Facility managers of shops, clinics, offices and schools need hard floors washed every day, often while people are about, and cannot staff it. They need an autonomous indoor floor scrubber that wets, scrubs and picks up in one pass, leaves the floor dry enough to walk on, and returns to its dock to charge. One cleaner must be able to fill, empty and rinse it without tools, and to push it aside when it is off. Anyone nearby must be able to stop it with a slap of the hand, and it must stay stopped until someone resets it.

It is a middle-priced commercial machine; cost matters, but so does a long service life.

The maker is a mid-sized builder of cleaning equipment with general machining, press and sheet work, welding and finishing, and regular suppliers for castings, forgings, all kinds of plastics and rubber, profiles, springs, gears, electronics and drives.

| Need | Target or limit |
|---|---|
| Volume | 2,000 a year |
| Scrubbed width | 440 mm |
| Plan size, for narrow aisles | at most 560 × 560 mm |
| Height, to see over it | at most 700 mm |
| Empty mass | at most 45 kg |
| Clean water carried | 10 litres |
| Waste water | one whole fill recovered without emptying |
| Run time | 5 hours a charge, 24 V system |
| Working speed | 0.8 m/s |
| Ramp, sill | 9 degrees, 15 mm |
| Surroundings | 5 to 40 °C, wet floors, detergent |
| Existing dock | two 12 mm contacts on the centreline, 224 and 255 mm above the floor |

# The design

## What the floor and the water ask

The heaviest case is a full clean tank plus a waste tank nobody has emptied. At 43 kg empty, that is 43 + 10 + 6.5 = 59.5 kg. On 9 degrees it needs 59.5 × 9.81 × sin 9° = 91 N, plus about 12 N of rolling resistance at 2%: 103 N.

Five hours at an average of 160 W need 800 Wh. Ten litres over five hours is 33 ml/min. The sill asks for more than 15 mm under everything that is not meant to touch it; the skirt ends at 20 mm.

## Fitting a 440 mm scrubber into 560 mm

| Choice | Taken | Alternative | Why it loses |
|---|---|---|---|
| Scrubbing tool | 64 mm roller under a hood 116 mm deep | one 440 mm disc | it fills 440 of the 560 mm both ways and leaves only the corners for wheels and pickup |
| Roller motor | above the roller, by belt | in line with it | 104 mm of motor makes 504 mm into 608 |
| Tanks | clean low at the rear, waste in the head | both at the rear | 10 more litres at 440 × 233 mm need about 100 mm more length, which makes 603 mm |
| Drive wheels | on sprung arms | fixed axles | they hang in the air at the foot of a ramp |
| Brush pressure | the module's own weight | a height set by the lift | the bristles press in only 1.5 mm, so a hollow of that depth would lose contact |

The battery lies across the robot between the clean tank and the electrics. The lidar looks out of a slot between skirt and body, at the height of furniture legs, and keeps 245 degrees. Moulded supports carry the upper body across the slot; aluminium sleeves inside them take the screws' load.

## Keeping the tyres on the ground

Three casters and two drive wheels make five contacts, so the drive wheels must float. At the foot of a 9 degree ramp, with casters 222 mm ahead of the axle and 175 mm behind it, the gap under the wheel is 222 × 175 / 397 × tan 9° = 15.5 mm. The arms let the wheels drop 17 mm and rise 3.

Each spring gives 2.5 N/mm × 45 mm = 112 N directly above the axle. With about 25 N of wheel and arm, a tyre presses with 137 N.

- **Torque:** 103 N on two 140 mm wheels is 3.6 N m each. The hub motors are rated at 4 and peak at 8. They need no gearbox.
- **Grip:** at a friction of 0.4 the pair holds 110 N on an even slope, 7 N more than asked. This is the tightest point of the drive, and it needs the module raised: lowered, it drags with up to 40 × 0.5 = 20 N. With the wheels 17 mm down the pair holds only about 75 N, but there only the nose climbs: with the weight over the axle, 91 × 175 / 397 + 12 = 52 N.
- **Arm:** the tyre's middle stands 41 mm outside the arm, so 137 N twists it with 5.6 N m. That puts about 5 MPa of shear into the 10 mm plate, and 6 × 5600 / (12 × 25²) = 4.5 MPa on the edge of its flanged bronze bush, which bears about 10. Blows on the arm's stop are still to be worked out.

On each caster an acetal dish with a 22 degree cone slides up the sill until the wheel has 4.5 mm left to climb. The drive tyres have no such help: 137 N × 43 mm = 5.9 N m, within the peak, and more once an arm reaches its stop. At a friction of 0.4 a tyre slips at 137 × 0.4 × 0.07 = 3.8 N m, so it cannot climb from a standstill: the robot must take sills at a run, and back off first if it was stopped there.

## A module that lies on the floor

A lead-screw actuator of 100 N lifts a module estimated at 40 N and holds it without a brake. The module hangs from the rod's washer by a stirrup. Going down, the roller touches after 16 mm and the module settles at 17.5; the rod runs on to 21. The module can therefore follow a hollow 3.5 mm deep. Two guide rods run in bushes with oblong bores, which let it tilt 1 degree each way.

Even if all 40 N lay on the brush, at a friction of 0.5 it would need 40 × 0.5 × 0.032 = 0.64 N m. The gear motor gives 0.8 at 500 rpm through a 1:1 toothed belt.

The hood, roller and wipers slide out sideways as one drawer, held by two magnets. A five-lug dog joins the roller to its drive at any angle. At 40 °C the polypropylene core grows about 1.1 mm more than the aluminium hood (440 × 20 K × 127 × 10⁻⁶); it has 2 mm. The bristles stand 1 mm from the end plate, so their ends then just brush it.

## Water down, water up

A 150 ml/min pump, throttled for long runs, feeds seven 0.6 mm nozzles ahead of the roller's axis. Behind the roller, a notched blade lets water and air into a narrow channel and a plain blade wipes. Air carries the water through elbow, stretch hose and riser into the waste tank. A baffle turns it aside, and a ball float guards the fan.

The clean tank slides out 80 mm to be filled and lifts over a rubber stop to come right out. The waste tank lifts out under the lid and pours from a corner drain.

## What the main pieces are made of

At 2,000 a year, moulds pay for the visible skin. Most sheet parts stay laser cut and bent, which needs no press tools.

| Pieces | Material | Process and what it asks |
|---|---|---|
| Skirt, shells, hatches, grips, head, top deck, lid, waist, slot supports, bezels, stop pad | ABS | injection; draft, even walls, slides for side holes |
| Face panel | PC-ABS | injection |
| End housings, windows, light band | PC | injection |
| Tanks | HDPE | rotational moulding; round edges, 3 and 4 mm walls, holes cut afterwards |
| Deck, pan, caster brackets, lidar cradle, sensor bracket | steel S235 | laser, all but the deck bent, powder coat |
| Bulkheads, battery bracket, wheel arms | steel S235 | laser, bent where needed, zinc |
| Floor | aluminium 5052-H32 | laser, bend, powder coat |
| Carrier, stirrup, motor bracket | stainless 304 | laser and bend; stirrup on a multi-slide |
| Spray bar, suction elbow | stainless 304 | tube bending |
| Drawer end plates | stainless 430, magnetic | laser |
| Shafts, spindle, guide rods, stub | stainless 303 | turning |
| Hood | aluminium 6063-T6 | extrusion, sawn and drilled |
| Dishes, guide bushes, dog, twist caps | acetal | injection |
| Runners, slides, skids | acetal | profile, strip or sheet, cut |
| Wiper blades | TPU | rear extruded, front moulded with notches |
| Filler and waste caps | TPE | injection |

Bought: hub motors and driver, casters, actuator, gear motor, fan, pump, battery, sensors, computer, screen, front stop button, relays, bearings, belt and brush. The battery is a 24 V, 36 Ah pack of 864 Wh.

## Stopping, power and leads

An orange pad at the rear faces away from anyone in front, so a red mushroom button stands on the face panel, 550 mm above the floor. Each opens two contacts, in series with the other's. The safety relay then cuts wheels, roller, fan, pump and lift until it is reset on the screen; the button also latches, and must first be turned to free it. A second relay shorts the hub motors' windings, which brakes the robot but still lets it be pushed.

An ideal diode keeps the dock contacts dead when undocked. The harness rises in the front bay, away from the tanks, and crosses the lidar slot behind the lidar. The leads of the top deck and the front shell have service loops.

## Building and servicing it

1. Deck, skirt, lift, lidar and casters; then the bench-built carrier, then the pan with wheels and springs. The deck compresses the springs as the pan is screwed up.
2. Slot supports, floor, bulkheads with fan and pump, electrics.
3. Posts, waist, head, top deck, front shell.
4. Tanks, battery, hatches, and last the drawer.

The hatches come off their magnets, and the battery slides out to the right past a thumb latch. The blades pull out by hand once the drawer is out. Changing the brush takes a coin for the twist cap.

## Verdict on every target

| Target | Result |
|---|---|
| 440 mm scrubbed | met: roller 440 mm, wipers 444.6 mm |
| 560 × 560 × 700 mm | met: 504 × 503 × 629 |
| 45 kg | 43 kg by the pieces' volumes, without the leads, the brakes and the taller tank, for which only 2 kg are left; to be weighed with them |
| 10 litres clean | met: 11.6 to the brim, more than 10 within the pump's reach |
| Whole fill recovered | **missed**: the level sensor ends the run at 6.5 litres |
| 5 hours | not shown: 864 / 160 = 5.4 h with a new pack and without brakes, but fan, roller motor and the small units are rated at 100 + 50 + 33 = 183 W before the wheels, and a pack aged to 80% allows only 864 × 0.8 / 5 = 138 W; fan and roller must draw less, or the pack must grow; at 160 W even a new pack leaves only 864 / 5 − 160 = 12.8 W for holding both brakes open; average draw to be tested with them |
| 0.8 m/s | met: 109 rpm needed, 150 available |
| 9 degree ramp | motors suffice with the module raised; the buyer must say whether ramps are scrubbed too; wet grip to be tested at the final weight, both driving and held by the brakes, and the way down with empty tanks, when the nose dips |
| 15 mm sill | only at a run, as the drive tyres slip from a standstill; to be tested, above all those tyres; the raised rear wiper's soft lip hangs at just 15 mm, so the module must be lifted higher |
| 5 to 40 °C, wet | the roller's core has room to grow; seals and electrics to be tested |
| Dock contacts | met in size and place: 12 mm, on the centreline, at 224 and 255 mm; their faces lie 3 and 10 mm behind the skirt's front, so the dock's reach is to be asked for |
| Wetting and scrubbing in one pass, dry floor, running among people, finding the dock, service life | to be tested |
| Care without tools | met for filling, emptying and rinsing: catches, caps and plugs open by hand |
| Hand stop that holds until reset | holds on level floors, from the rear and the front; **missed** on ramps, where it creeps; the reach to pad and button is to be tested |
| Pushable when off | yes, but the shorted windings resist, and the new brakes will want their lever held; effort to be tested |
| Middle price at 2,000 a year | not costed |

The weak spots are trade-offs, but none of them may stay. The waste tank gives up volume to its float and air space, so a long run needs one extra emptying. Its 6.5 litres stand 110 mm deep round the standpipes, so 3.5 more need 58 mm of height, 687 mm in all; with both tanks full, 63 kg then ask for 109 N of the 110 N of grip on the ramp, and the 1 N left carries neither the taller head nor the brakes. Without a parking brake the robot can be pushed, but it creeps down a 9 degree ramp, at an estimated 0.3 m/s. Both drive wheels need spring-applied brakes that close when power is cut, hold the full robot on that ramp, and open for pushing only while a lever is held; they cost weight, money, room at the hubs and current while held open. With both tanks empty, an emergency stop or a 9 degree descent dips the nose onto the arms' stops; softer springs would cure that and lose the climb, so weight must move rearward; how much is to be worked out before release.

The model that follows has neither the brakes nor the taller tank. Still to be worked out is where as much weight comes off as the two and the leads add, since the grip allows no more than 63 kg. Each brake must hold at least 63 × 9.81 × sin 9° × 0.07 / 2 = 3.4 N m, and needs its place at the hub and its lever. I hold back the release for the brakes, the shift of weight and the higher lift; the taller tank must be in before the head's moulds are ordered.

design.py (build123d, millimetres) builds the pieces and their assembly, and ends with product, the parts list, where each made piece names the folder of its shop programs. Its other words: bodies: what moves as one, the first standing still; joins: how the copies of a body hold; joints: a tree, each at 0 in the pose drawn; stops: copies that meet at the end of a range; couples: gears, screws, belts and cables; followers: pushed along until they touch; rolls: how it runs on the floor; springs: their two ends; cables: drawn only; order: each copy with the way it comes from, and how far; show: about six seconds of the product at work; along: threaded on before the wire is fixed; pushed: stays until it is moved on; bends: pressed aside as the other moves; limbs: a latch, tab or flap that bends as part of its piece; carries: the load of its use; yearly: how many are made in a year; spec: the ratings, loads, sizes and flows of such a product; drives: what moves each axis; tools: tool points with their payload. Part 1 of 5:

FILE: design.py
"""Autonomous floor scrubber, 440 mm cleaning width. The front is +y, the robot's right is +x."""

import functools
import math

from build123d import *


SIDES = (1, -1)  # right, left
CUT = Mode.SUBTRACT

# Outer form: every plan is a square whose corner arcs share four centres
CORNER = 88
WALL, DRAFT, DEEP_DRAFT = 2.8, 0.6, 1
SEAM_Y, SEAM_GAP = -5, 0.6
SKIRT_LOW, SKIRT_TOP, SKIRT_HALF = 20, 171, 251.5
BODY_LOW, BODY_KNEE, BODY_TOP, REAR_TOP = 190, 198, 441, 437
KNEE_HALF, NECK_HALF, WAIST_HALF = 250, 199, 198
HEAD_LOW, HEAD_TOP, HEAD_HALF = 450, 610, 199.5
TOP_Z, TOP_HALF, BAND_ROUND = 629, 188, 9
BODY_SLOPE = (KNEE_HALF - NECK_HALF) / (BODY_TOP - BODY_KNEE)

# Skirt
LEDGE_HALF = 234
REAR_WINDOW, REAR_WINDOW_Z = (81, 11), 142
FRONT_WINDOW, FRONT_WINDOW_X, FRONT_WINDOW_Z = (50, 21), 109, 46
SKIRT_SCREWS = [(s * x, t * y) for s in SIDES for t in SIDES for x, y in ((46, 240), (215, 171))]

# Body
NOSE_HALF, NOSE_TOP, NOSE_LOW, NOSE_LEAN = 46, 432, 373, 31
SLIT, SLIT_Z = (84, 6), 383
DEPTH_SENSOR_Y, DEPTH_SEAT_Y, DEPTH_SCREW_X, DEPTH_SCREW_Z = 230, 204, 30, 404
BEZEL, BEZEL_Z, BEZEL_PITCH = (58, 30, 1.6), 350, 28
CONTACT_D, CONTACT_Z, CONTACT_SINK = 12, (224, 255), 1.2
CONTACT_HEAD, CONTACT_ROUND = 5, 3
CONTACT_SHANK, CONTACT_RELIEF = 13, (3.8, 2.5)  # M5
HATCH_FRONT, HATCH_LOW, HATCH_TOP, HATCH_GAP = 114, 199, 419, 0.8
HATCH_INSET, HATCH_MAGNETS = 7, [(98, 75), (98, -75), (12, 102)]  # forward, and up from its middle
GRIP_ANGLE, GRIP_HALF, GRIP_FLOOR, GRIP_LOW, GRIP_PLATE_LOW = 21, 42, 98, 362, 385
GRIP_Z, GRIP_SCREWS = 416, [(0, 0)] + [(s * 33, t * 10) for s in SIDES for t in SIDES]
GRIP_T, GRIP_SEAT = 2.5, 2.4
WAIST_SCREW_X, WAIST_SCREW_Z, WAIST_DRAIN_Y = 62, 445.5, 8
SHELL_TAB_X, SHELL_TAB_Y, SHELL_TAB_Z, SHELL_DROP = 70, 232, 217, 8

# Head
FACE_REAR, FACE_LOW, FACE_TOP, FACE_T, FACE_ROUND = 0, 470, 606, 2.4, 10
LENS_D, LENS_Z = 10, 591
CAMERA_PEG, CAMERA_PEG_X = 3, 11
SONAR_D, SONAR_Z, SONAR_PITCH = 14, 491, 34
SIDE_SONARS = {1: (-44, SONAR_PITCH), -1: (-50, BEZEL_PITCH)}  # y and pitch; the left pair has a bezel
GRILLE, GRILLE_Y, GRILLE_Z, GRILLE_PITCH = (37, 4), -76, 585, 9
SPEAKER_Y = -70
PAD, PAD_ROUND, PAD_Z, PAD_TRAVEL, PAD_DEPTH = (80, 50), 9, 573, 3, (20, 30.5)
PAD_POST, PAD_POST_X, PAD_SLEEVE = 6, 29, (10.4, 19, 1.3)  # a sleeve's diameter, length and draft
FRONT_STOP_Z, FRONT_STOP_D, FRONT_STOP_L, FRONT_STOP_TRAVEL, FRONT_NUT = 550, 22, 32, 4, (28, 4)  # mushroom button; its thread, depth behind the face, and ring nut
SCREEN, SCREEN_Y = (158, 88), 129
SCREEN_BODY, SCREEN_BOSS = (165, 100, 10), 8  # the outline of a 7 inch module
SCREEN_SCREWS = [(s * 88.5, SCREEN_Y + t * 40) for s in SIDES for t in SIDES]
LID_HALF, LID_FRONT, LID_DEPTH, LID_GAP, LID_OPEN = 178, 61, 9, 0.6, 95
HINGE_Y, HINGE_Z = LID_FRONT - LID_DEPTH / 2, TOP_Z - LID_DEPTH / 2
LID_NOTCH = (96, 11)
LID_LIP, HINGE_PIN, HINGE_PLAY = (5, 1.8), (3, 2.2, 16), 0.25  # the lip's reach and thickness; the pin's diameter, flats and length
WELL_HALF, WELL_FRONT, WELL_LOW = 170, 46, 444
WELL_FLOOR = WELL_LOW + WALL
STAY_X, STAY_Y, STAY_EYE, STAY_HOLE = 174.6, -38, (-62, 624), (1.6, 4)
LEVEL_X, PRESENCE_X, LEVEL_Z = 60, 110, 562  # the waste tank's two sensors

# End housings and their twist caps
CAP_Y, CAP_Z, CAP_D, CAP_HOLE = 132, 55, 50, 42
HOUSING_R, HOUSING_REAR, HOUSING_LOW, HOUSING_EAVE = 38, 52, 22, 66
HOUSING_IN, HOUSING_OUT, HOUSING_T, NOTCH_GAP = 228, 250, 2.4, 1
HOUSING_BOSSES = [(108, 30), (155, 30)]
LUG_T, LUG_PLAY, PIP_H = 2, 0.2, 0.3
GUARD_DEPTH, GUARD_T, GUARD_HALF, GUARD_R = 15.1, 1.6, 14.6, 19.2  # the belt guard's room
CAP_LOW = -HOUSING_T - LUG_PLAY - LUG_T

# Decks and lidar slot
PLATE_T, SHEET_T = 3, 2
DECK_LOW, DECK_HALF, FLOOR_LOW, FLOOR_HALF = 166, 246.5, 191, 245.5
DECK_TOP, FLOOR_TOP = DECK_LOW + PLATE_T, FLOOR_LOW + PLATE_T
SUPPORT_X, SUPPORT_HALF, SUPPORT_DEPTH, SUPPORT_SCREW_X, SUPPORT_SCREW_Y = 226, 40, 40, 222, (-11, 11)
SLEEVE = (5.3, 8)  # takes the screws' load off the moulded bosses
CLINCH = {3: (4.2, 6.3, 1.5), 4: (5.4, 7.9, 2), 5: (6.4, 8.7, 2)}  # self-clinching nuts: hole, body, height
LIDAR_Y, LIDAR_SIDE, LIDAR_LOW = 200, 60, 126
LIDAR_SCREWS = [(s * 20, LIDAR_Y + t * 16) for s in SIDES for t in SIDES]
ACCESS_D = 11  # holes in the floor over the deck's screws
# Drop sensors look ahead and down, and meet the floor 335 before the front caster and 290 behind the rear ones.
# From 0.8 m/s the robot stops in 170, from 1.1 m/s in 300
DROP_TILT, DROP_TOE, DROP_SIZE = 30, 20, (28, 16, 12)
DROP_TAB_R, DROP_TAB_L, DROP_SEAT = 112, 24, 14  # front pair, on tabs of the floor
REAR_DROP_X, REAR_DROP_Y, REAR_DROP_L, REAR_DROP_FOOT = 24, -233, 21, 17  # rear pair, on a bracket behind the rear window
SENSOR_BRACKET_SCREWS = [(s * REAR_DROP_X, REAR_DROP_Y + 11.5) for s in SIDES]

# Running gear
WHEEL_D, WHEEL_W, WHEEL_X = 140, 50, 180
AXLE_Y, AXLE_Z, AXLE_D, AXLE_FLATS = -25, WHEEL_D / 2, 12, 10
PIVOT_Y, PIVOT_Z, PIVOT_D, ARM_T, ARM_W, AXLE_THREAD = -111, 44, 12, 10, 38, 16
ARM_RANGE = (-11, 2)  # the wheels drop 17 at the foot of a 9 degree ramp, and rise 3
PIVOT_HALF, PIVOT_PLAY, PIVOT_GROOVE = 151.5, 0.05, (9, 1.15)  # groove for DIN 6799 9
PAN_HALF, PAN_LOW, PAN_Y, PAN_FLANGE = 122, 25, (-127, 30), 40
BUSH_D, BUSH_L, BUSH_X = 18, 25, PAN_HALF + 0.2
ARM_X = BUSH_X + BUSH_L - 3 - ARM_T / 2
SPRING_D, SPRING_WIRE, SPRING_COILS, SPRING_SEAT, SPRING_FREE = 26, 2.5, 12, 90, 121
SPRING_FITTED, SPRING_HOLE = DECK_LOW - SPRING_SEAT, SPRING_D + 1
BUFFER_D, BUFFER_Y, BUFFER_Z = 16, -75, 52
PAN_SCREWS = [(s * 141, y) for s in SIDES for y in (-113, -63, 22)]
FRONT_CASTER, FRONT_CASTER_Y = (50, 12, 68), 209  # wheel, trail, height
REAR_CASTER, REAR_CASTER_X, REAR_CASTER_Y = (65, 18, 86), 118, -182
DISH_R, DISH_TOP, DISH_FOOT, DISH_LOW, DISH_T = 39, 17, 8, 4.5, 3  # a cone of 22 degrees
LEG_X, CHEEK_X, CHEEK_RISE = (10, 12.5), (11.2, 15), 18  # a fork's leg, and the dish's cheek round it
FORK_HALF, FORK_Y, BRIDGE_HALF, BRIDGE_W, CRADLE_HALF, HAT_FLANGE = 64, (178, 230), 148, 50, 36, 22
FORK_SCREWS = [(s * (FORK_HALF + 14), y) for s in SIDES for y in (186, 208)]
BRIDGE_SCREWS = [(s * (BRIDGE_HALF + 14), REAR_CASTER_Y + t * 15) for s in SIDES for t in SIDES]
CRADLE_SCREWS = [(s * (CRADLE_HALF + 13), LIDAR_Y + t * 16) for s in SIDES for t in SIDES]

# Scrubbing module, raised
LIFT_TRAVEL, LIFT_Y, GUIDE_X, GUIDE_Y, GUIDE_D, GUIDE_BUSH_L = 21, 128, 70, 78, 10, 55
FLOAT_ROLL, WORK_DROP = 1, 17.5  # the module rides up and tilts on its guides; on a level floor it rests 17.5 down
GUIDE_BORE, GUIDE_BUSH_D, GUIDE_FLANGE = (11.2, 10.1), 16, (30, 4)
STIRRUP, LIFT_WASHER = (14, 20, 28, 12), (16, 1.5)  # the stirrup's half span, width, height and foot
GUIDE_L, GUIDE_PLAY, GUIDE_COLLAR_D, GUIDE_TAP, GUIDE_GROOVE = 94, 0.04, 22, 9, (8, 1.05)  # groove for DIN 6799 8
LIFT_SCREWS = [(s * 15.5, LIFT_Y + t * 15.5) for s in SIDES for t in SIDES]  # NEMA 17 face
BUSH_SCREWS = [(s * GUIDE_X + t * 10.25, GUIDE_Y + t * 10.25) for s in SIDES for t in SIDES]
ROLLER_D, ROLLER_L, ROLLER_Y, ROLLER_Z = 64, 440, 131, 48
ROLLER_X, ROLLER_ROOM = 2, 2.5  # its middle, and the room at the spindle's end into which its core grows when warm
HOOD_LEFT, HOOD_RIGHT, HOOD_LOW, HOOD_DUCT, HOOD_TOP, HOOD_FRONT = -219, 226, 23, 64, 84, 168
HOOD_LIP, PLUG_X, PLUG_T = 33, 16, 12
RAIL_Y, RAIL_NECK, RAIL_HEAD, RAIL_UNDER, RAIL_TOP, RAIL_POINT = 132, 6, 16, 89.8, 92.3, (8, 3)
HOOD_SCREWS = [(58, 59.5), (92, 59.5), (154, 78)]
REAR_BLADE, FRONT_BLADE, BLADE_H, BLADE_LIP, BLADE_NECK = (57, 27), (91, 28), 12, 1.2, 4
NOTCH, NOTCH_PITCH, NOTCHES, WING_T = (6, 5), 36, 12, 1.6
CHANNEL, CHANNEL_TOP, INTAKE_D, PORT_D = (61.5, 86.5), 32, 24, 28
INTAKE_Y = sum(CHANNEL) / 2
DRAWER_MAGNETS = [(111, 70), (153, 66)]
CARRIER_LOW, CARRIER_FRONT, CARRIER_RIGHT = 98, 160, 195
CARRIER_TOP = CARRIER_LOW + SHEET_T
STIRRUP_UNDER = CARRIER_TOP + STIRRUP[2] - SHEET_T
SKID_X, SKID_T, SKID_LOW, SKID_Y, SKID_NOSE, SKID_LOBE = 150, 8, 21, (171, 197), (208, 39), 60
SKID_PILOT, SKID_PILOT_L = 2.7, 13
SKID_SCREWS = [(s * SKID_X, y) for s in SIDES for y in (SKID_Y[0] + 6, SKID_Y[1] - 6)]
RUNNER_L, RUNNER_X, RUNNER_PITCH, RUNNER_PILOT = 130, 85, 100, 2.3
RUNNER_Y, RUNNER_LOW, RUNNER_SCREW_Y, RUNNER_PLAY, FUNNEL = (-20, 11.5), 86.8, -15, 0.3, 2.4  # y counts from the rail
RUNNER_SLOT = (RAIL_HEAD + 2 * RUNNER_PLAY, RAIL_TOP - RAIL_UNDER + 2 * RUNNER_PLAY)
RUNNER_SCREWS = [(s * RUNNER_X + t * RUNNER_PITCH / 2, RAIL_Y + RUNNER_SCREW_Y) for s in SIDES for t in SIDES]
MOTOR_D, MOTOR_L, MOTOR_Y, BELT_CENTRES, PULLEY_TEETH, BELT_PITCH, BELT_W = 36, 104, 78, 91.5, 24, 3, 9
MOTOR_Z = ROLLER_Z + math.sqrt(BELT_CENTRES**2 - (ROLLER_Y - MOTOR_Y) ** 2)
PULLEY_R = PULLEY_TEETH * BELT_PITCH / (2 * math.pi) - 0.38  # HTD 3M tip radius
DRIVE_X = SHEET_T - HOUSING_IN
BRACKET_SCREWS, BELT_TAKE_UP = [(DRIVE_X + 16, MOTOR_Y - 10), (DRIVE_X + 44, MOTOR_Y + 10)], 2
HUB_L, SPINDLE_D, SPINDLE_L, SPINDLE_PCD, MOTOR_PCD, DOG_L, DOG_PIN = 4, 28, 33, 36, 28, 18, 9
SPINDLE_FLANGE, SPINDLE_FLANGE_T, SPINDLE_BORE, SHAFT_TAIL, DOG_D, DOG_PLAY = 43, 3, 19, 16.5, 12, 0.06
DOG_HUB, DOG_LUGS, DOG_LUG, DOG_POINT, DOG_GAP = (18, 26), 5, (12.5, 3.2, 24), 4, 0.5  # a lug's radius, width and length
SHIM_T, SET_SCREW_AT, SHAFT_FLAT, DOG_HOLE = 0.5, 9.5, (3, -1.5), 2.97  # the flat: from the axis, and where it ends
BEARING, BEARING_GRIP, SHAFT_GRIP, TAIL_PLAY = (8, 22, 7), 0.01, 0.009, 0.02  # 608; its seats are M7 and m5
STUB_D, STUB_L, STUB_TAP, STUB_FLATS, STUB_SPIGOT = 12, 13, 7, 8, 1.8
UNION, UNION_GRIP = (12, 32), 15  # push-in fitting for 6 mm tube
SPRAY_D, SPRAY_WALL, SPRAY_Y, SPRAY_HALF, SPRAY_BEND, SPRAY_TOP = 6, 1, 147, 195, 12, 123
SPRAY_Z = CARRIER_LOW - SPRAY_D / 2
NOZZLES, NOZZLE_D, NOZZLE_HOLE, DUCT_WALL, PIPE_WALL = [60 * k for k in range(-3, 4)], 0.6, 5, 2, 2
PORT_Z, ELBOW_D, ELBOW_WALL, ELBOW_R, ELBOW_TOP, RISER_Y, RISER_D = 44, 32, 1.5, 48, 140, -47, 32
GASKET, GASKET_GAP, DRAWER_SEAL, DRAWER_GAP = (42, 26, 6), 4, 5, 3.4  # foam, squeezed by a third
CARRIER_FACE = HOUSING_REAR - DRAWER_GAP
RISER_LOW, HOSE_D, CUFF, CUFF_GRIP, FOLDS, CLAMP_Z, CLAMP_EARS = 242, 40, 20, 0.8, 17, 300, 56
EXHAUST_D, EXHAUST_LOW, HOSE_CLIP = 37, 100, (9, 0.7)
RISER_TOP = WELL_LOW - GASKET_GAP

# Tower, battery and tanks
BATTERY, BATTERY_Y, BATTERY_LOW = (400, 80, 200), 44, 200
FRONT_WALL_Y, REAR_WALL_Y, WALL_FLANGE = 88, 0, 20  # the faces that look away from the battery
TOWER_X, POST_Y, POST_D, CROWN_X = 105, -58, 14, 60
FRONT_FOOT_Y, REAR_FOOT_Y, FRONT_CROWN_Y, REAR_CROWN_Y, SPACER_REAR_Y, SPACER_END = 98, SUPPORT_SCREW_Y[0], 76, 12, -150, -200
SLIDE_W, BATTERY_SLIDE, TANK_SLIDE, SLIDE_LIP, BATTERY_PLAY = 12, (360, 6), (164, 9), (1.2, 16), 0.4
SLIDE_END, SLIDE_HOLE, POST_TAPS = 20, (3.4, 7.2), ((5, 14), (4, 10))
KEEL_HALF, KEEL_REAR, TANK_SLIDE_Y, TANK_PLAY, CATCH_Z = 70, -150, -162, 1.2, 232
TANK_STOP, TANK_STOP_Y, KEEPER, KEEPER_X = (16, 8.5, 3), -237, (7.1, 14), 110  # the stop's diameter, height and seat
TANK_OUT, TANK_LIFT = 80, 3  # the clean tank's way to its stop, and over it
CATCH_PLATE, CATCH_MAGNET, CATCH_STUD = (23, 3), (16, 4.5), 20
CLIP_T, CLIP_W, CLIP_Y, CLIP_ARM, CLIP_RISE, CLIP_RAMP, CLIP_TAB, CLIP_HOLES, CLIP_ROOT = 0.8, 28, 56, 88, 14, (22, 12), 11, (5, 13), 17
CLIP_PRESS = 8  # degrees
TANK_T, TANK_ROUND, CLEAN_FRONT, CLEAN_TOP, CLEAN_INSET = 3, 6, -76, 436, 5
CLEAN_LOW = FLOOR_TOP + TANK_SLIDE[1]
FILLER_Y, FILLER_HOLE, FILLER_D = -163, 44, 66
OUTLET_X, OUTLET_Z, OUTLET_HOLE = -58, 220, 14
INSERT, LARGE_INSERT, INSERT_FLANGE = (3, 9, 14, 9), (4, 12, 22, 11), 1.5  # thread, body, flange and length of the tanks' weld bosses
SPIGOT, SEAL_FINS, WASTE_RIB = (29, 25, 30), (20, 26), 6  # outside, bore and height of the well's two ports
WASTE_LOW, WASTE_TOP, WASTE_GAP, WASTE_T = WELL_FLOOR + WASTE_RIB, 617, 3, 4
MANHOLE, MANHOLE_D, STANDPIPE_D, STANDPIPE_L, STRAP_X, STRAP_Y, STRAP_H = (36, -54), 130, 40, 130, 120, -58, 4
DRAIN, DRAIN_D = (-134, 10), 40
SNAP_D, SNAP_DOWN, FLOAT_OFFSET = 5, 6, 42
FAN, FAN_D, FAN_H, FAN_EARS, FAN_EAR_Z, FAN_OUTLET = (60, -40), 66, 96, 108, 385, 132
PORTS = [(0, RISER_Y), FAN]
PUMP_Z, PUMP_EARS = 345, 54

# Electrics
BOARD, BOARD_AT, BOARD_T, STANDOFF_L = (150, 110), (95, 345), 1.6, 10
BOARD_HOLES = [(k * 70, t * 50) for k in (-1, 0, 1) for t in SIDES]
HEAD_BOARD, HEAD_BOARD_AT = (80, 60), (115, 110)
HEAD_BOARD_HOLES = [(s * 35, t * 25) for s in SIDES for t in SIDES]
COMPUTER, COMPUTER_AT, BOSS_TOP = (120, 90, 32), (-75, 115), 454
COMPUTER_SCREWS = [(COMPUTER_AT[0] + s * 45, COMPUTER_AT[1] + t * 51) for s in SIDES for t in SIDES]
# Units on the front bulkhead: (x, z), size, and the pitch of their two ears
DRIVER = (-98, 360), (136, 97, 31), 148
FUSE_BOX = (-134, 255), (70, 44, 28), 82
CONVERTER = (150, 255), (56, 44, 22), 68
DRIVE_RELAY = (0, 262), (30, 30, 30), 42
CHARGE_DIODE = (72, 262), (30, 30, 30), 42
# Units on the floor: (x, y), size, and the pitch of their two ears
BRAKE_RELAY = (-148, 136), (84, 50, 30), 96
SAFETY_RELAY = (148, 136), (84, 50, 23), 96
DOCK_X, SOCKET_Z, MAIN_SWITCH_Z, BUTTON_TRAVEL = -208, 222, 262, 2.5
LOCK_NUT_T, WASHER_T = 2.5, 1.5
M4_SINK, HEAD_SUNK = (2.25, 4.7), 0.22  # radii of a countersink for ISO 10642 M4, and how far the head lies under the face
HARNESS_HOLE, LEAD_HOLES, LEAD_HOLE_D = (35, 120), [(s * 46, 123) for s in SIDES], 28
HOSE_HOLE, SUPPLY_HOLE, SMALL_HOLE_D = (-50, -30), (-217, 238), 20
CONTROL_PLUGS = {
    **{name: (u, -41) for name, u in {"driver": 58, "drive relay": 46, "lift": 35, "front sensors": 21, "rear sensors": 5, "roller": -10, "power": -26, "supply": -45}.items()},
    **{name: (u, 41) for name, u in {"computer": 57, "head": 39, "sonars": 21, "flow": 6, "pump": -12, "fan": -45}.items()},
    "safety relay": (65, -17), "battery": (65, 2), "drop sensors": (-62, 17), "dock": (-66, -20),
}
HEAD_PLUGS = {"link": (-20, 22), "band": (20, 22), "left speaker": (-22, -22), "right speaker": (-9, -22), "tank": (4, -22), "sonars": (20, -22)}


def slope(degrees):
    return math.tan(math.radians(degrees))


def polar(r, degrees, centre=(0, 0)):
    return centre[0] + r * math.cos(math.radians(degrees)), centre[1] + r * math.sin(math.radians(degrees))


def skirt_half(z):
    return SKIRT_HALF - (z - SKIRT_LOW) * slope(DRAFT)


def body_half(z):
    return KNEE_HALF - (z - BODY_KNEE) * BODY_SLOPE


def head_half(z):
    return HEAD_HALF - (z - HEAD_LOW) * slope(DRAFT)


def well_shrink(z):
    return (TOP_Z - LID_DEPTH - z) * slope(DEEP_DRAFT)


def wall_plane(half, lean, way, along, z):
    """On a flat side of the skin that faces way (degrees from +x): x runs level, y up the wall, z outward."""
    plane = Plane((half, along, z), x_dir=(0, 1, 0), z_dir=(1, 0, lean))
    return Plane(Rot(0, 0, way) * plane.location)


def head_plane(way, along, z):
    return wall_plane(head_half(z), slope(DRAFT), way, along, z)


def body_plane(way, along, z):
    return wall_plane(body_half(z), BODY_SLOPE, way, along, z)


def grip_plane(side):
    """The floor of a grip pocket, on the rear corner."""
    plane = wall_plane(GRIP_FLOOR, slope(DEEP_DRAFT), -90 + side * (90 - GRIP_ANGLE), 0, GRIP_Z)
    return Plane(Pos(side * CORNER, -CORNER) * plane.location)


def hatch_plane(side):
    return body_plane(90 - 90 * side, 0, (HATCH_LOW + HATCH_TOP) / 2)


def front_wall(x, z):
    return Plane((x, FRONT_WALL_Y, z), x_dir=(-1, 0, 0), z_dir=(0, 1, 0))


def rear_wall(x, z):
    return Plane((x, REAR_WALL_Y, z), x_dir=(1, 0, 0), z_dir=(0, -1, 0))


def clean_front(z):
    return CLEAN_FRONT - (z - CLEAN_LOW) * slope(DRAFT)


def catch_plane(x):
    """On the clean tank's front, facing a post."""
    return wall_plane(clean_front(CATCH_Z), slope(DRAFT), 90, -x, CATCH_Z)


def well_plane(x):
    """On the tank well's front wall, outside."""
    return wall_plane(WELL_FRONT + WALL - well_shrink(LEVEL_Z), -slope(DEEP_DRAFT), 90, -x, LEVEL_Z)


def drop_plane(root, along, t):
    """A drop sensor's seat on a tab of thickness t, whose bend lies at root; root's x points outward and its y up. z runs against the sensor's view."""
    lean, rise = polar(1, 90 - DROP_TILT)
    back = root.y_dir * lean - root.x_dir * rise
    return Plane(root.from_local_coords((along * lean, along * rise)) - back * t / 2, x_dir=root.z_dir, z_dir=back)


def across(x, y, z, side=1):
    """A plane whose z runs across the robot toward that side, and whose y points up."""
    return Plane((x, y, z), x_dir=(0, side, 0), z_dir=(side, 0, 0))


STOP_PLANE = wall_plane(WELL_HALF + WALL - well_shrink(PAD_Z), -slope(DEEP_DRAFT), -90, 0, PAD_Z)
FRONT_STOP = head_plane(90, 0, FRONT_STOP_Z)
FRONT_STOP_HOLE = (FRONT_STOP_D + 0.3, FRONT_STOP.offset(1).origin, FRONT_STOP.offset(-WALL - FACE_T - 1).origin)
BEZEL_PLANE = body_plane(90, 0, BEZEL_Z)
SIDE_BEZEL_PLANE = head_plane(180, -SIDE_SONARS[-1][0], SONAR_Z)
DROP_TABS = [Plane(Pos(s * CORNER, CORNER, FLOOR_LOW + PLATE_T / 2) * Rot(0, 0, 90 - s * DROP_TOE) * Pos(DROP_TAB_R) * Plane.XZ.location) for s in SIDES]
REAR_DROP_TABS = [across(s * REAR_DROP_X, REAR_DROP_Y, DECK_LOW - SHEET_T / 2, -1) for s in SIDES]
DROP_PLANES = [drop_plane(root, DROP_SEAT, PLATE_T) for root in DROP_TABS] + [drop_plane(root, DROP_SIZE[1] / 2 - REAR_DROP_L, SHEET_T) for root in REAR_DROP_TABS]


# Features that many pieces share; block, rod, boss, pilot, turned and flange work on the open BuildPart


def block(x, y, z, mode=Mode.ADD):
    with Locations((sum(x) / 2, sum(y) / 2, sum(z) / 2)):
        Box(abs(x[1] - x[0]), abs(y[1] - y[0]), abs(z[1] - z[0]), mode=mode)


def rod(d, start, end, mode=Mode.ADD):
    way = Vector(end) - Vector(start)
    with Locations(Plane(start, z_dir=way)):
        Cylinder(d / 2, way.length, align=(Align.CENTER, Align.CENTER, Align.MIN), mode=mode)


def boss(d, root, tip, mode=Mode.ADD):
    """A moulded boss or cored hole, d across at its tip."""
    way = Vector(tip) - Vector(root)
    with Locations(Plane(root, z_dir=way)):
        Cone(d / 2 + way.length * slope(DEEP_DRAFT), d / 2, way.length, align=(Align.CENTER, Align.CENTER, Align.MIN), mode=mode)


def pilot(d, mouth, end):
    """A cored hole for a tapping screw, d across at its end."""
    way = Vector(end) - Vector(mouth)
    with Locations(Plane(mouth, z_dir=way)):
        Cone(d / 2 + way.length * slope(DRAFT), d / 2, way.length, align=(Align.CENTER, Align.CENTER, Align.MIN), mode=CUT)


def turned(*profile, mode=Mode.ADD):
    """Revolves (radius, z) points about z."""
    revolve(outline(profile, Plane.XZ), Axis.Z, mode=mode)


def flange(t, start, end, out, up, height):
    """A square bend of inner radius t on the plate's edge from start to end; height counts from the plate's far face."""
    plane = Plane(start, x_dir=out, z_dir=Vector(out).cross(Vector(up)))
    with BuildSketch() as section:
        with Locations((0, t)):
            Circle(2 * t)
            Circle(t, mode=CUT)
            Rectangle(3 * t, 3 * t, align=(Align.MIN, Align.MAX), mode=Mode.INTERSECT)
        with Locations((t, t)):
            Rectangle(t, height - 2 * t, align=Align.MIN)
    way = Vector(end) - Vector(start)
    extrude(plane * section.sketch, way.length, dir=way.normalized())


def outline(points, plane=Plane.XY, r=0):
    with BuildSketch(plane) as sketch:
        with BuildLine():
            Polyline(*points, close=True)
        make_face()
        if r:
            fillet(sketch.vertices(), r)
    face = sketch.sketch.face()
    return face if face.normal_at().dot(plane.z_dir) > 0 else -face


def rounded(w, h, r, plane=Plane.XY, at=(0, 0)):
    with BuildSketch(plane) as sketch:
        with Locations(at):
            SlotOverall(w, h) if 2 * r >= h else RectangleRounded(w, h, r)
    return sketch.sketch


def plan(half, z):
    return rounded(2 * half, 2 * half, half - CORNER, Plane.XY.offset(z))


def rear_plan(half, front, r, z):
    """The plan cut off at y = front, with corners of radius r there."""
    with BuildSketch(Plane.XY.offset(z)) as sketch:
        RectangleRounded(2 * half, 2 * half, half - CORNER)
        with Locations((0, front)):
            Rectangle(3 * half, 2 * half, align=(Align.CENTER, Align.MIN), mode=CUT)
        if r:
            fillet(sketch.vertices().group_by(Axis.Y)[-1], r)
    return sketch.sketch


def form(*stations):
    """A solid through plans at (z, half width)."""
    with BuildPart() as part:
        loft([plan(half, z) for z, half in stations], ruled=True)
    return part.part


def folded(points, t, plane, r=None):
    """The section of a strip of thickness t, bent with inner radius r at each point of its middle line."""
    with BuildSketch(plane) as sketch:
        with BuildLine() as line:
            FilletPolyline(*points, radius=(r or t) + t / 2)
        trace(line.edges(), t)
    return sketch.sketch.clean()


def holes(points, d):
    """Round holes in the open BuildSketch."""
    with Locations(*points):
        Circle(d / 2, mode=CUT)


def mirrored(points):
    return [(s * x, y) for s in SIDES for x, y in points]


def bolt_circle(pcd, count, start, centre=(0, 0)):
    return [polar(pcd / 2, start + 360 * k / count, centre) for k in range(count)]


# Skirt and end housings


def between_gates(low, top):
    """Where a ring's inner ledge runs: it is broken at the four runners."""
    with BuildPart() as part:
        for s in SIDES:
            for t in SIDES:
                extrude(rounded(300, 300, 1, Plane.XY.offset(top), (s * 157, t * 157)), low - top, taper=DEEP_DRAFT)
    return part.part


def housing_outline(grow, plane, low=HOUSING_LOW, flare=0):
    """Side view (y, z) of an end housing: round over the roller, sloping to the rear."""
    r, eave = HOUSING_R + grow, (HOUSING_REAR - grow, HOUSING_EAVE + 0.7 * grow)
    reach = math.dist(eave, (CAP_Y, CAP_Z))
    ridge = math.degrees(math.atan2(eave[1] - CAP_Z, eave[0] - CAP_Y) - math.acos(r / reach))
    with BuildSketch(plane) as sketch:
        with BuildLine():
            arc = ThreePointArc(*(polar(r, a, (CAP_Y, CAP_Z)) for a in (flare, 50, ridge)))
            spread = (CAP_Z - low) * slope(flare)
            Polyline(arc @ 1, eave, (eave[0] - spread, low), ((arc @ 0).X + spread, low), arc @ 0)
        make_face()
        fillet(sketch.vertices().sort_by_distance(eave)[0], max(4 + grow, 1))
    return sketch.sketch


@functools.cache
def skirt_room():
    with BuildPart() as part:
        add(form(*((z, skirt_half(z) - WALL) for z in (SKIRT_LOW - 1, SKIRT_TOP))))
        with BuildPart(mode=CUT):
            add(between_gates(DECK_LOW - PLATE_T, SKIRT_TOP))
            # a gap in the ledge lets the skirt drop past the roller's belt
            extrude(rounded(70, 110, 2, Plane.XY.offset(SKIRT_TOP), (-235, 108)), -10, taper=-DEEP_DRAFT, mode=CUT)
    return part.part


@functools.cache
def skirt_notch():
    with BuildPart() as part:
        extrude(housing_outline(NOTCH_GAP, Plane.YZ, SKIRT_LOW - 1, DEEP_DRAFT), SKIRT_HALF + 10, both=True)
    return part.part


def make_skirt():
    ledge = DECK_LOW - PLATE_T
    with BuildPart() as part:
        add(form(*((z, skirt_half(z)) for z in (SKIRT_LOW, SKIRT_TOP))))
        add(skirt_room(), mode=CUT)
        add(form((DECK_LOW, DECK_HALF + 0.5), (SKIRT_TOP, DECK_HALF + 0.7)), mode=CUT)
        add(form((ledge, LEDGE_HALF + 0.1), (DECK_LOW, LEDGE_HALF)), mode=CUT)
        for x, y in SKIRT_SCREWS:
            boss(7, (x, y, ledge), (x, y, ledge - 9))
            pilot(2.5, (x, y, DECK_LOW), (x, y, ledge - 9))
        add(skirt_notch(), mode=CUT)
        extrude(rounded(*REAR_WINDOW, 99, Plane.XZ.offset(LEDGE_HALF + 11), (0, REAR_WINDOW_Z)), 20, mode=CUT)
        for s in SIDES:
            extrude(rounded(*FRONT_WINDOW, 99, Plane.XZ.offset(-LEDGE_HALF), (s * FRONT_WINDOW_X, FRONT_WINDOW_Z)), -30, mode=CUT)
    return part.part


def make_rear_window():
    """Dark infrared window, glued in from inside."""
    with BuildPart() as part:
        extrude(rounded(REAR_WINDOW[0] - 0.2, REAR_WINDOW[1] - 0.2, 99), WALL - 0.2)
        extrude(rounded(REAR_WINDOW[0] + 6, REAR_WINDOW[1] + 6, 99), -1.4)  # flange
    return part.part


def make_front_window():
    """Follows the skirt's corner; the left one is the right one turned over."""
    r = skirt_half(FRONT_WINDOW_Z) - CORNER
    with BuildPart() as part:
        for grow, outer, t in ((-0.2, r - 0.15, WALL), (6, r - WALL - 0.15, 1.4)):  # pane
            with BuildPart(mode=Mode.PRIVATE) as layer:
                with BuildSketch(Plane.XZ.offset(20)):
                    with Locations((CORNER - FRONT_WINDOW_X, -r)):
                        for radius, mode in ((outer, Mode.ADD), (outer - t, CUT)):
                            with Locations((-CORNER, 0)):
                                SlotOverall(2 * (CORNER + radius), 2 * radius, mode=mode)
                extrude(amount=-40)
                extrude(rounded(FRONT_WINDOW[0] + grow, FRONT_WINDOW[1] + grow, 99, Plane.XY.offset(1)), -20, mode=Mode.INTERSECT)
            add(layer.part)
    return part.part


def belt_guard(grow):
    """The room round belt and motor pulley, from x = 0; grown, the guard itself."""
    with BuildPart() as part:
        with BuildSketch(Plane.YZ):
            SlotCenterPoint(((MOTOR_Y + ROLLER_Y) / 2, (MOTOR_Z + ROLLER_Z) / 2), (MOTOR_Y, MOTOR_Z), 2 * (GUARD_HALF + grow))
            with Locations((MOTOR_Y, MOTOR_Z)):
                Circle(GUARD_R + grow)
        extrude(amount=GUARD_DEPTH + grow, taper=DEEP_DRAFT)
        if grow:
            fillet(part.faces().sort_by(Axis.X)[-1].edges(), grow)
    return part.part


def end_housing(belt):
    """The right housing, from x = 0 at its open rim."""
    depth = HOUSING_OUT - HOUSING_IN
    lean = depth * slope(DEEP_DRAFT)
    inside = depth - HOUSING_T
    with BuildPart() as part:
        loft([housing_outline(0, Plane.YZ), housing_outline(-lean, Plane.YZ.offset(depth), HOUSING_LOW + lean)], ruled=True)
        fillet(part.faces().sort_by(Axis.X)[-1].edges(), 1.5)
        if belt:  # the guard rises behind the skirt, and covers the belt when the module is down
            add(belt_guard(GUARD_T))
            add(belt_guard(0), mode=CUT)
        loft([housing_outline(-HOUSING_T - k * lean, Plane.YZ.offset(k * inside), HOUSING_LOW + HOUSING_T + k * lean) for k in (0, 1)], ruled=True, mode=CUT)
        for y, z in HOUSING_BOSSES:
            boss(6, (inside, y, z), (0, y, z))
            pilot(1.9, (0, y, z), (inside, y, z))
        rod(CAP_HOLE, (inside, CAP_Y, CAP_Z), (depth, CAP_Y, CAP_Z), CUT)
        block((inside, depth), (CAP_Y - 5.5, CAP_Y + 5.5), (CAP_Z - 23.6, CAP_Z + 23.6), CUT)  # bayonet gates
        # each lug clicks in between two ramped pips, under about 0.7 N m
        with Locations(*(across(inside, CAP_Y + s * 22, CAP_Z + t * 6.2, -1) for s in SIDES for t in SIDES)):
            Cone(1.5, 0.4, PIP_H, align=(Align.CENTER, Align.CENTER, Align.MIN))
    return part.part


def make_right_housing():
    return end_housing(False)


def make_left_housing():
    return mirror(end_housing(True), Plane.YZ)


def make_twist_cap():
    """Bayonet cover of the roller's end, turned with a coin; z = 0 is the housing's face."""
    bore, low = CAP_HOLE / 2 - 2.3, CAP_LOW
    with BuildPart() as part:
        turned((0, 2), (CAP_D / 2 - 0.8, 2), (CAP_D / 2, 1.2), (CAP_D / 2, 0), (CAP_HOLE / 2 - 0.2, 0), (CAP_HOLE / 2 - 0.3, low), (bore + 0.1, low), (bore, -0.6), (0, -0.6))
        with BuildSketch(Plane.XY.offset(low)):  # lugs
            Circle(23.2)
            Circle(bore + 1, mode=CUT)
            Rectangle(CAP_D, 10, mode=Mode.INTERSECT)
        extrude(amount=LUG_T)
        extrude(rounded(26, 6, 99, Plane.XY.offset(-0.6)), -2.2, taper=DEEP_DRAFT)  # rib under the coin's slot
        for length, depth in ((42, 1.2), (22, 3)):
            extrude(rounded(length, 2.4, 99, Plane.XY.offset(2)), -depth, mode=CUT)
    return part.part


def make_side_support():
    """Carries the upper body across the lidar slot; +x is outward."""
    high, half, x = FLOOR_LOW - DECK_TOP, SUPPORT_DEPTH / 2, SUPPORT_SCREW_X - SUPPORT_X
    with BuildPart() as part:
        rim = [(-half, -SUPPORT_HALF), (half, -SUPPORT_HALF), (half, 3 - SUPPORT_HALF), (half - 8, 3 - SUPPORT_HALF)]
        extrude(outline(rim + [(u, -v) for u, v in reversed(rim)], r=0.8), high, taper=DRAFT)
        extrude(rounded(2 * half - 13, 2 * SUPPORT_HALF - 5, 1.5, at=(x, 0)), high - 2.5, taper=DRAFT, mode=CUT)
        for y in SUPPORT_SCREW_Y:
            boss(SLEEVE[1] + 4.4, (x, y, high - 2.5), (x, y, 0))
            boss(SLEEVE[1] + 0.2, (x, y, 0), (x, y, high), CUT)
    return part.part


# Tapered body


def body_cone(inset, top=BODY_TOP):
    low = KNEE_HALF - inset + (0.2 if inset else -1.2)
    return form((BODY_LOW, low), (BODY_KNEE, KNEE_HALF - inset), (top, body_half(top) - inset))


def nose(inset):
    """The hood over the structured-light sensor."""
    plane = wall_plane(body_half(NOSE_TOP), slope(NOSE_LEAN), 90, 0, NOSE_TOP).offset(-inset)
    half = NOSE_HALF - inset / 3
    with BuildPart() as part:
        section = Plane(plane.origin + plane.y_dir * 12, x_dir=plane.x_dir, z_dir=-plane.y_dir)
        extrude(outline([(-half, 0), (half, 0), (half + 40, -34), (-half - 40, -34)], section), 110)
        split(bisect_by=Plane((0, body_half(NOSE_LOW), NOSE_LOW + inset), z_dir=(0, -slope(10), 1)))
        fillet([e for e in part.faces().sort_by_distance(plane.origin - plane.y_dir * 25)[0].edges() if abs(e.center().X) > 1], 14 - inset)
        chin = part.faces().sort_by(Axis.Z)[0]
        fillet([e for e in chin.edges() if e.center().Y > chin.bounding_box().min.Y + 1], 5 - inset)
    return part.part


@functools.cache
def front_form(inset):
    with BuildPart() as part:
        add(body_cone(inset))
        with BuildPart(mode=Mode.PRIVATE) as hood:
            add(nose(inset))
            block((-CORNER, CORNER), (0, SKIRT_HALF), (BODY_KNEE, BODY_TOP - 1), Mode.INTERSECT)
        add(hood.part)
        if not inset:
            front = part.faces().sort_by_distance((0, body_half(300), 300))[0]
            fillet(front.inner_wires()[0].edges(), 4)
    return part.part


def make_front_shell():
    """With the two waist screws out it drops from its keyholes and comes off forward."""
    rear = SEAM_Y + SEAM_GAP / 2
    lug = WAIST_HALF - 3.7
    with BuildPart() as part:
        add(front_form(0))
        add(front_form(WALL), mode=CUT)
        split(bisect_by=Plane.XZ.offset(-rear), keep=Keep.BOTTOM)
        length = HATCH_FRONT - rear + 20
        extrude(rounded(length, HATCH_TOP - HATCH_LOW, 8, Plane.YZ, (HATCH_FRONT - length / 2, (HATCH_LOW + HATCH_TOP) / 2)), KNEE_HALF, both=True, mode=CUT)
        extrude(rounded(*SLIT, 99, Plane.XZ.offset(-NECK_HALF), (0, SLIT_Z)), -50, mode=CUT)
        extrude(rounded(BEZEL[0] - 10, BEZEL[1] - 10, 99, Plane.XZ.offset(-NECK_HALF), (0, BEZEL_Z)), -50, mode=CUT)
        for z in CONTACT_Z:
            y = body_half(z)
            boss(12, (0, y - 1.4, z), (0, y - CONTACT_SINK - 3.2, z))
            boss(13, (0, y + 3, z), (0, y - CONTACT_SINK, z), CUT)
            rod(5.2, (0, y, z), (0, y - 5, z), CUT)
        for s in SIDES:  # lugs behind the waist strip and bosses for the keyhole screws
            x, z = s * WAIST_SCREW_X, WAIST_SCREW_Z
            boss(6, (x, lug, z), (x, lug - 9, z))
            web = [(lug, z), (lug, BODY_TOP), (NECK_HALF - 1, BODY_TOP), (body_half(420) - 1, 420), (lug - 8, BODY_TOP - 3), (lug - 8, z)]
            extrude(outline(web, Plane.YZ.offset(x)), 1.2, both=True)
            pilot(2.1, (x, lug, z), (x, lug - 9, z))
            x, z, y = s * SHELL_TAB_X, SHELL_TAB_Z, body_half(SHELL_TAB_Z)
            boss(7, (x, y - 1.5, z), (x, SHELL_TAB_Y, z))
            pilot(2.5, (x, SHELL_TAB_Y, z), (x, y - 2.5, z))
        with BuildPart():  # bosses for the depth sensor
            for x in (DEPTH_SCREW_X, -DEPTH_SCREW_X):
                boss(6, (x, DEPTH_SEAT_Y + 16, DEPTH_SCREW_Z), (x, DEPTH_SEAT_Y, DEPTH_SCREW_Z))
                pilot(2.1, (x, DEPTH_SEAT_Y, DEPTH_SCREW_Z), (x, DEPTH_SEAT_Y + 8.5, DEPTH_SCREW_Z))
            add(nose(WALL / 2), mode=Mode.INTERSECT)
    return part.part


def make_right_hatch():
    """Battery hatch; z = 0 is the flat of its outer face."""
    plane = hatch_plane(1)
    rear, front = SEAM_Y + SEAM_GAP / 2, HATCH_FRONT - HATCH_GAP
    high = (HATCH_TOP - HATCH_LOW - 2 * HATCH_GAP) * math.hypot(1, BODY_SLOPE)
    seat = 3 - HATCH_INSET / math.hypot(1, BODY_SLOPE)
    with BuildPart() as part:
        add(body_cone(0).moved(plane.location.inverse()))
        add(body_cone(WALL).moved(plane.location.inverse()), mode=CUT)
        extrude(rounded(front - rear + 20, high, 7.5, Plane.XY.offset(1), ((front + rear - 20) / 2, -0.3)), -12, mode=Mode.INTERSECT)
        split(bisect_by=Plane.YZ.offset(rear))
        extrude(rounded(9, 39, 4, Plane.XY.offset(1), (rear, 0)), -6, mode=CUT)
        for x, y in HATCH_MAGNETS:  # magnet cups
            boss(13, (x, y, -2), (x, y, seat - 2))
            rod(10.1, (x, y, seat), (x, y, seat - 2), CUT)
    return part.part


def make_left_hatch():
    return mirror(make_right_hatch(), Plane.YZ)


def grip_pocket(side, grow):
    """The scoop behind a grip plate, open at the top."""
    plane = grip_plane(side)
    low, top = GRIP_LOW - GRIP_Z - grow, BODY_TOP - GRIP_Z + 5
    half, flare = GRIP_HALF + grow, (top - low) * slope(DRAFT)
    with BuildPart() as part:
        extrude(outline([(-half, low), (half, low), (half + flare, top), (-half - flare, top)], plane.offset(-grow)), 45)
        fillet([e for e in part.edges() if plane.to_local_coords(e.center()).Z < 1 and plane.to_local_coords(e.center()).Y < top - 1], 2 + grow)
    return part.part


@functools.cache
def rear_room():
    with BuildPart() as part:
        add(body_cone(WALL, REAR_TOP))
        for s in SIDES:
            add(grip_pocket(s, WALL), mode=CUT)
    return part.part


def rear_moulding():
    with BuildPart() as part:
        add(body_cone(0, REAR_TOP))
        add(rear_room(), mode=CUT)
        split(bisect_by=Plane.XZ.offset(SEAM_GAP / 2 - SEAM_Y))
        for s in SIDES:
            add(grip_pocket(s, 0), mode=CUT)
    return part.part


def make_rear_shell():
    """The clean tank's face, with a grip on each corner."""
    with BuildPart() as part:
        add(rear_moulding())
        for s in SIDES:
            for x, y in GRIP_SCREWS:
                rod(3.4, *(grip_plane(s).from_local_coords((x, y, z)) for z in (1, -WALL - 1)), CUT)
    return part.part


def grip_cone(inset):
    """The body's corner, as it lies for a grip plate."""
    low, top = GRIP_Z - 100, GRIP_Z + 100
    place = grip_plane(1).location.inverse() * Pos(CORNER, -CORNER, low) * Rot(0, 0, 150)
    return Solid.make_cone(body_half(low) - CORNER - inset, body_half(top) - CORNER - inset, top - low).moved(place)


def make_grip_plate():
    """Bridges the grip pocket, so that fingers hook under it; z = 0 is the pocket's floor."""
    low, top = GRIP_PLATE_LOW - GRIP_Z, REAR_TOP - GRIP_Z
    with BuildPart() as part:
        extrude(rounded(2 * GRIP_HALF - 0.4, top - low, 1.5, at=(0, (top + low) / 2)), 40)
        add(grip_cone(GRIP_T), mode=CUT)
        for x, y in GRIP_SCREWS:
            boss(9.6, (x, y, 30), (x, y, 0))
        add(grip_cone(0), mode=Mode.INTERSECT)
        for x, y in GRIP_SCREWS:
            boss(5.8, (x, y, 30), (x, y, GRIP_SEAT), CUT)
            rod(3.4, (x, y, 0), (x, y, 3), CUT)
    return part.part


def make_sonar_bezel():
    with BuildPart() as part:
        extrude(rounded(BEZEL[0], BEZEL[1], 99), BEZEL[2])
        fillet(part.edges().group_by(Axis.Z)[-1], 1)
        for s in SIDES:
            rod(SONAR_D + 0.1, (s * BEZEL_PITCH / 2, 0, 0), (s * BEZEL_PITCH / 2, 0, BEZEL[2]), CUT)
    return part.part


# Head


def head_form(inset, low=HEAD_LOW, top=HEAD_TOP):
    return form(*((z, head_half(z) - inset) for z in (low, top)))


def face_outline(gap):
    """All that lies within the face panel's edge, seen from the side."""
    with BuildPart() as part:
        sketch = rounded(300, FACE_TOP - FACE_LOW - 2 * gap, FACE_ROUND - gap, Plane.YZ, (FACE_REAR + gap + 150, (FACE_TOP + FACE_LOW) / 2))
        extrude(sketch, HEAD_HALF + 5, both=True)
    return part.part


@functools.cache
def head_room():
    with BuildPart() as part:
        add(head_form(WALL))
        rear = FACE_REAR - WALL
        extrude(outline([(rear, FACE_LOW - WALL), (250, FACE_LOW - WALL), (250, HEAD_TOP), (rear - 2, HEAD_TOP)], Plane.YZ), 250, both=True, mode=CUT)
        block((-250, 250), (-250, 250), (HEAD_TOP - 3, HEAD_TOP), CUT)
        add(head_form(WALL + FACE_T, top=HEAD_TOP + 3))
    return part.part


SONAR_PAIRS = [(90 - 90 * s, s * y, pitch) for s, (y, pitch) in SIDE_SONARS.items()] + [(-90, 0, SONAR_PITCH)]
SONAR_PLANES = [head_plane(way, along + s * pitch / 2, SONAR_Z) for way, along, pitch in SONAR_PAIRS for s in SIDES]


def make_head_shell():
    with BuildPart() as part:
        add(head_form(0))
        add(head_form(WALL + 0.3, top=HEAD_TOP + 3))  # lip inside the light band
        add(head_room(), mode=CUT)
        add(face_outline(0) - head_form(FACE_T), mode=CUT)
        for plane in SONAR_PLANES:
            rod(SONAR_D + 0.1, plane.origin + plane.z_dir, plane.origin - plane.z_dir * 5, CUT)
        for k in (-1, 0, 1):
            extrude(rounded(*GRILLE, 99, Plane.YZ, (GRILLE_Y, GRILLE_Z + k * GRILLE_PITCH)), HEAD_HALF, both=True, mode=CUT)
        extrude(rounded(PAD[0] + 1, PAD[1] + 1, PAD_ROUND + 0.5, Plane.XZ.offset(TOP_HALF), (0, PAD_Z - 0.4)), 20, mode=CUT)
        rod(*FRONT_STOP_HOLE, CUT)
        rod(LENS_D, (0, TOP_HALF, LENS_Z), (0, HEAD_HALF, LENS_Z), CUT)
        for s in SIDES:
            rod(CAMERA_PEG + 0.2, (s * CAMERA_PEG_X, TOP_HALF, LENS_Z), (s * CAMERA_PEG_X, HEAD_HALF, LENS_Z), CUT)
            # the seam under the face panel's rear edge
            block((s * (head_half(FACE_LOW) - SEAM_GAP), s * HEAD_HALF), (FACE_REAR - SEAM_GAP, FACE_REAR + SEAM_GAP / 2), (HEAD_LOW, FACE_LOW + FACE_ROUND), CUT)
    return part.part

def make_face_panel():
    with BuildPart() as part:
        add(head_form(0))
        add(head_form(FACE_T), mode=CUT)
        add(face_outline(0.3), mode=Mode.INTERSECT)
        rod(*FRONT_STOP_HOLE, CUT)
        rod(LENS_D, (0, TOP_HALF, LENS_Z), (0, HEAD_HALF, LENS_Z), CUT)
    return part.part


def band_room():
    """Inside the light band, under the ledge that the top deck bears on."""
    ledge = TOP_Z - WALL - 2.4
    with BuildPart() as part:
        add(head_form(WALL, HEAD_TOP, ledge))
        fillet(part.edges().group_by(Axis.Z)[-1], 2.5)
        add(form((ledge, TOP_HALF + 0.3), (TOP_Z - WALL, TOP_HALF + 0.2), (TOP_Z, TOP_HALF + 0.2)) - between_gates(ledge, TOP_Z))
        extrude(plan(TOP_HALF - 3, ledge), 2.4)
    return part.part


def make_light_band():
    with BuildPart() as part:
        add(head_form(0, HEAD_TOP, TOP_Z))
        fillet(part.edges().group_by(Axis.Z)[-1], BAND_ROUND)
        add(band_room(), mode=CUT)
        extrude(plan(TOP_HALF + 0.2, TOP_Z - WALL), WALL, mode=CUT)
    return part.part


def well_form(grow, low, top, round_low, round_top=0):
    """The tank well's room, grown all round."""
    with BuildPart() as part:
        loft([rear_plan(WELL_HALF + grow - well_shrink(z), WELL_FRONT + grow - well_shrink(z), 22 + grow - well_shrink(z), z) for z in (low, top)], ruled=True)
        fillet(part.edges().group_by(Axis.Z)[0], round_low)
        if round_top:
            fillet(part.edges().group_by(Axis.Z)[-1], round_top)
    return part.part


def lid_seat(grow, low):
    with BuildPart() as part:
        loft([rear_plan(LID_HALF + grow + lean, LID_FRONT + grow + lean, 0, z) for z, lean in ((low, -0.1), (TOP_Z, 0.1))], ruled=True)
    return part.part


WELL_SCREWS = mirrored([(TOWER_X, POST_Y), (TOWER_X, REAR_CROWN_Y)])


def hinge_section(grow):
    d, flats, _ = HINGE_PIN
    with BuildSketch() as sketch:
        Circle((d + grow) / 2)
        Rectangle(flats + grow, 2 * d, mode=Mode.INTERSECT)
    return sketch.sketch


def make_hinge_pin():
    with BuildPart() as part:
        extrude(hinge_section(0), HINGE_PIN[2])
    return part.part


def make_top_deck():
    """Top face and tank well in one; its four screws clamp band, head shell and waist together."""
    sill, under = TOP_Z - LID_DEPTH, TOP_Z - WALL
    with BuildPart() as part:
        extrude(plan(TOP_HALF, under), WALL)
        add(lid_seat(LID_GAP + WALL, sill - WALL))
        add(well_form(WALL, WELL_LOW, sill - 1, 3 + WALL))
        for x, y in SCREEN_SCREWS:
            boss(6, (x, y, under), (x, y, under - SCREEN_BOSS))
            pilot(2.1, (x, y, under - SCREEN_BOSS), (x, y, under))
        for s in SIDES:  # sleeves for the stop pad's posts
            d, length, draft = PAD_SLEEVE
            with Locations(STOP_PLANE.location * Pos(s * PAD_POST_X, 0, length / 2)):
                Cone(d / 2 + length * slope(draft), d / 2, length)
                Cone(PAD_POST / 2 + 0.1, PAD_POST / 2 + 0.1 + length * slope(draft), length, mode=CUT)
        for s in SIDES:  # hinge lugs
            extrude(rounded(6.4, 7.5, 3, Plane.YZ.offset(s * (LID_HALF + 2)), (HINGE_Y, HINGE_Z + 0.5)), s * 4.5)
        add(lid_seat(LID_GAP, sill), mode=CUT)
        add(well_form(0, WELL_FLOOR, sill, 3), mode=CUT)
        extrude(rounded(SCREEN[0] + 0.4, SCREEN[1] + 0.4, 1.2, Plane.XY.offset(TOP_Z), (0, SCREEN_Y)), -WALL, mode=CUT)
        extrude(across(0, HINGE_Y, HINGE_Z) * hinge_section(0.1), TOP_HALF - 3, both=True, mode=CUT)
        for x, length in ((-30, 70), (30, 70), (90, 70), (-130, 130), (130, 130)):  # the waste tank stands on these ribs
            extrude(rounded(2.2, length, 0.6, Plane.XY.offset(WELL_FLOOR), (x, -50)), WASTE_RIB, taper=DEEP_DRAFT)
        for x, y in PORTS:  # spigots that place the tank and carry its seals; they also keep spilt water out of the fan
            boss(SPIGOT[0], (x, y, WELL_FLOOR), (x, y, WELL_FLOOR + SPIGOT[2]))
            boss(SPIGOT[1], (x, y, WELL_FLOOR + SPIGOT[2]), (x, y, WELL_FLOOR), CUT)
        rod(6, *(well_plane(PRESENCE_X).offset(z).origin for z in (1, -WALL - 1)), CUT)  # an infrared sensor sees the tank through it
        for s in SIDES:  # holes for the stop switch and the lid's stays
            rod(3.4, *(STOP_PLANE.from_local_coords((s * 16, 0, z)) for z in (1, -WALL - 1)), CUT)
            rod(2.6, (s * STAY_X, STAY_Y, sill), (s * STAY_X, STAY_Y, sill - WALL), CUT)
        for points, d in ((PORTS, SPIGOT[1]), (WELL_SCREWS, 4.5)):
            for x, y in points:
                rod(d, (x, y, WELL_LOW), (x, y, WELL_FLOOR), CUT)
    return part.part


def lid_hollow():
    with BuildPart() as part:
        with BuildSketch(Plane.XY.offset(TOP_Z - LID_DEPTH)):
            add(rear_plan(LID_HALF - 2.4, HINGE_Y + 1, 2, 0))
            with Locations(*mirrored([(LID_HALF, HINGE_Y)])):
                RectangleRounded(24, 7, 1, mode=CUT)
            with Locations(*mirrored([(LID_HALF, STAY_EYE[0])])):
                RectangleRounded(8, 12, 1, mode=CUT)
            with Locations((0, -LID_HALF)):
                RectangleRounded(LID_NOTCH[0] + 5.6, 2 * (LID_NOTCH[1] + LID_LIP[0] + 2.4), 6.4, mode=CUT)
        extrude(amount=LID_DEPTH - WALL, taper=DEEP_DRAFT)
    return part.part


def lid_undercut():
    """Room for a fingertip under the notch's lip"""
    with BuildPart() as part:
        extrude(rounded(LID_NOTCH[0] + 0.8, 2 * (LID_NOTCH[1] + LID_LIP[0]), 4, Plane.XY.offset(TOP_Z - LID_DEPTH), (0, -LID_HALF)), LID_DEPTH - LID_LIP[1], taper=DEEP_DRAFT)
    return part.part


def lid_moulding():
    sill, r = TOP_Z - LID_DEPTH, LID_DEPTH / 2
    with BuildPart() as part:
        loft([rear_plan(LID_HALF - lean, LID_FRONT, 0, z) for z, lean in ((sill, 0), (TOP_Z, 0.1))], ruled=True)
        with BuildSketch(Plane.YZ):  # the front edge is round about the hinge
            with Locations((HINGE_Y, HINGE_Z)):
                Rectangle(2 * r, 4 * r, align=(Align.MIN, Align.CENTER))
                Circle(r, mode=CUT)
        extrude(amount=TOP_HALF, both=True, mode=CUT)
        add(lid_hollow(), mode=CUT)
        add(lid_undercut(), mode=CUT)
        extrude(rounded(LID_NOTCH[0], 2 * LID_NOTCH[1], 4, Plane.XY.offset(sill), (0, -LID_HALF)), LID_DEPTH, taper=-DEEP_DRAFT, mode=CUT)  # finger notch
        for s in SIDES:  # keyholes: their necks pass the pins' flats only while the lid stands upright
            with BuildSketch(Plane.YZ.offset(s * LID_HALF)):
                with Locations((HINGE_Y, HINGE_Z)):
                    Circle((HINGE_PIN[0] + HINGE_PLAY) / 2)
                    Rectangle(r, HINGE_PIN[1] + HINGE_PLAY, align=(Align.MIN, Align.CENTER))
            extrude(amount=-s * 10.5, mode=CUT)
    return part.part


def make_lid():
    with BuildPart() as part:
        add(lid_moulding())
        with Locations(*(across(s * LID_HALF, *STAY_EYE, s) for s in SIDES)):  # seats for the nipples of the two stays
            CounterSinkHole(STAY_HOLE[0] / 2, STAY_HOLE[1] / 2, 6, counter_sink_angle=90)
    return part.part


def make_stop_pad():
    """Stop paddle; it springs back, and the safety relay keeps the stop. z = 0 is the well's wall, which carries its switch."""
    rim, face = PAD_DEPTH
    with BuildPart() as part:
        extrude(rounded(*PAD, PAD_ROUND, Plane.XY.offset(rim)), face - rim, taper=DEEP_DRAFT)
        fillet(part.edges().group_by(Axis.Z)[-1], 1.5)
        extrude(rounded(PAD[0] - 4, PAD[1] - 4, PAD_ROUND - 2, Plane.XY.offset(rim)), face - rim - 2.4, taper=DEEP_DRAFT, mode=CUT)
        boss(11, (0, 0, face - 2.4), (0, 0, 13))  # socket for the knurled plunger
        pilot(7.9, (0, 0, 13), (0, 0, 19.5))
        boss(6.6, (0, 0, 19.5), (0, 0, face - 2.4), CUT)
        for x in (PAD_POST_X, -PAD_POST_X):  # its posts guide it, and land on the well's wall to take a blow
            with BuildSketch(Plane.XY.offset(PAD_TRAVEL)):
                with Locations((x, 0)):
                    Circle(PAD_POST / 2)
            extrude(amount=face - PAD_TRAVEL - 2, taper=-DRAFT)
            pilot(2.8, (x, 0, PAD_TRAVEL), (x, 0, face - 2.4))
    return part.part
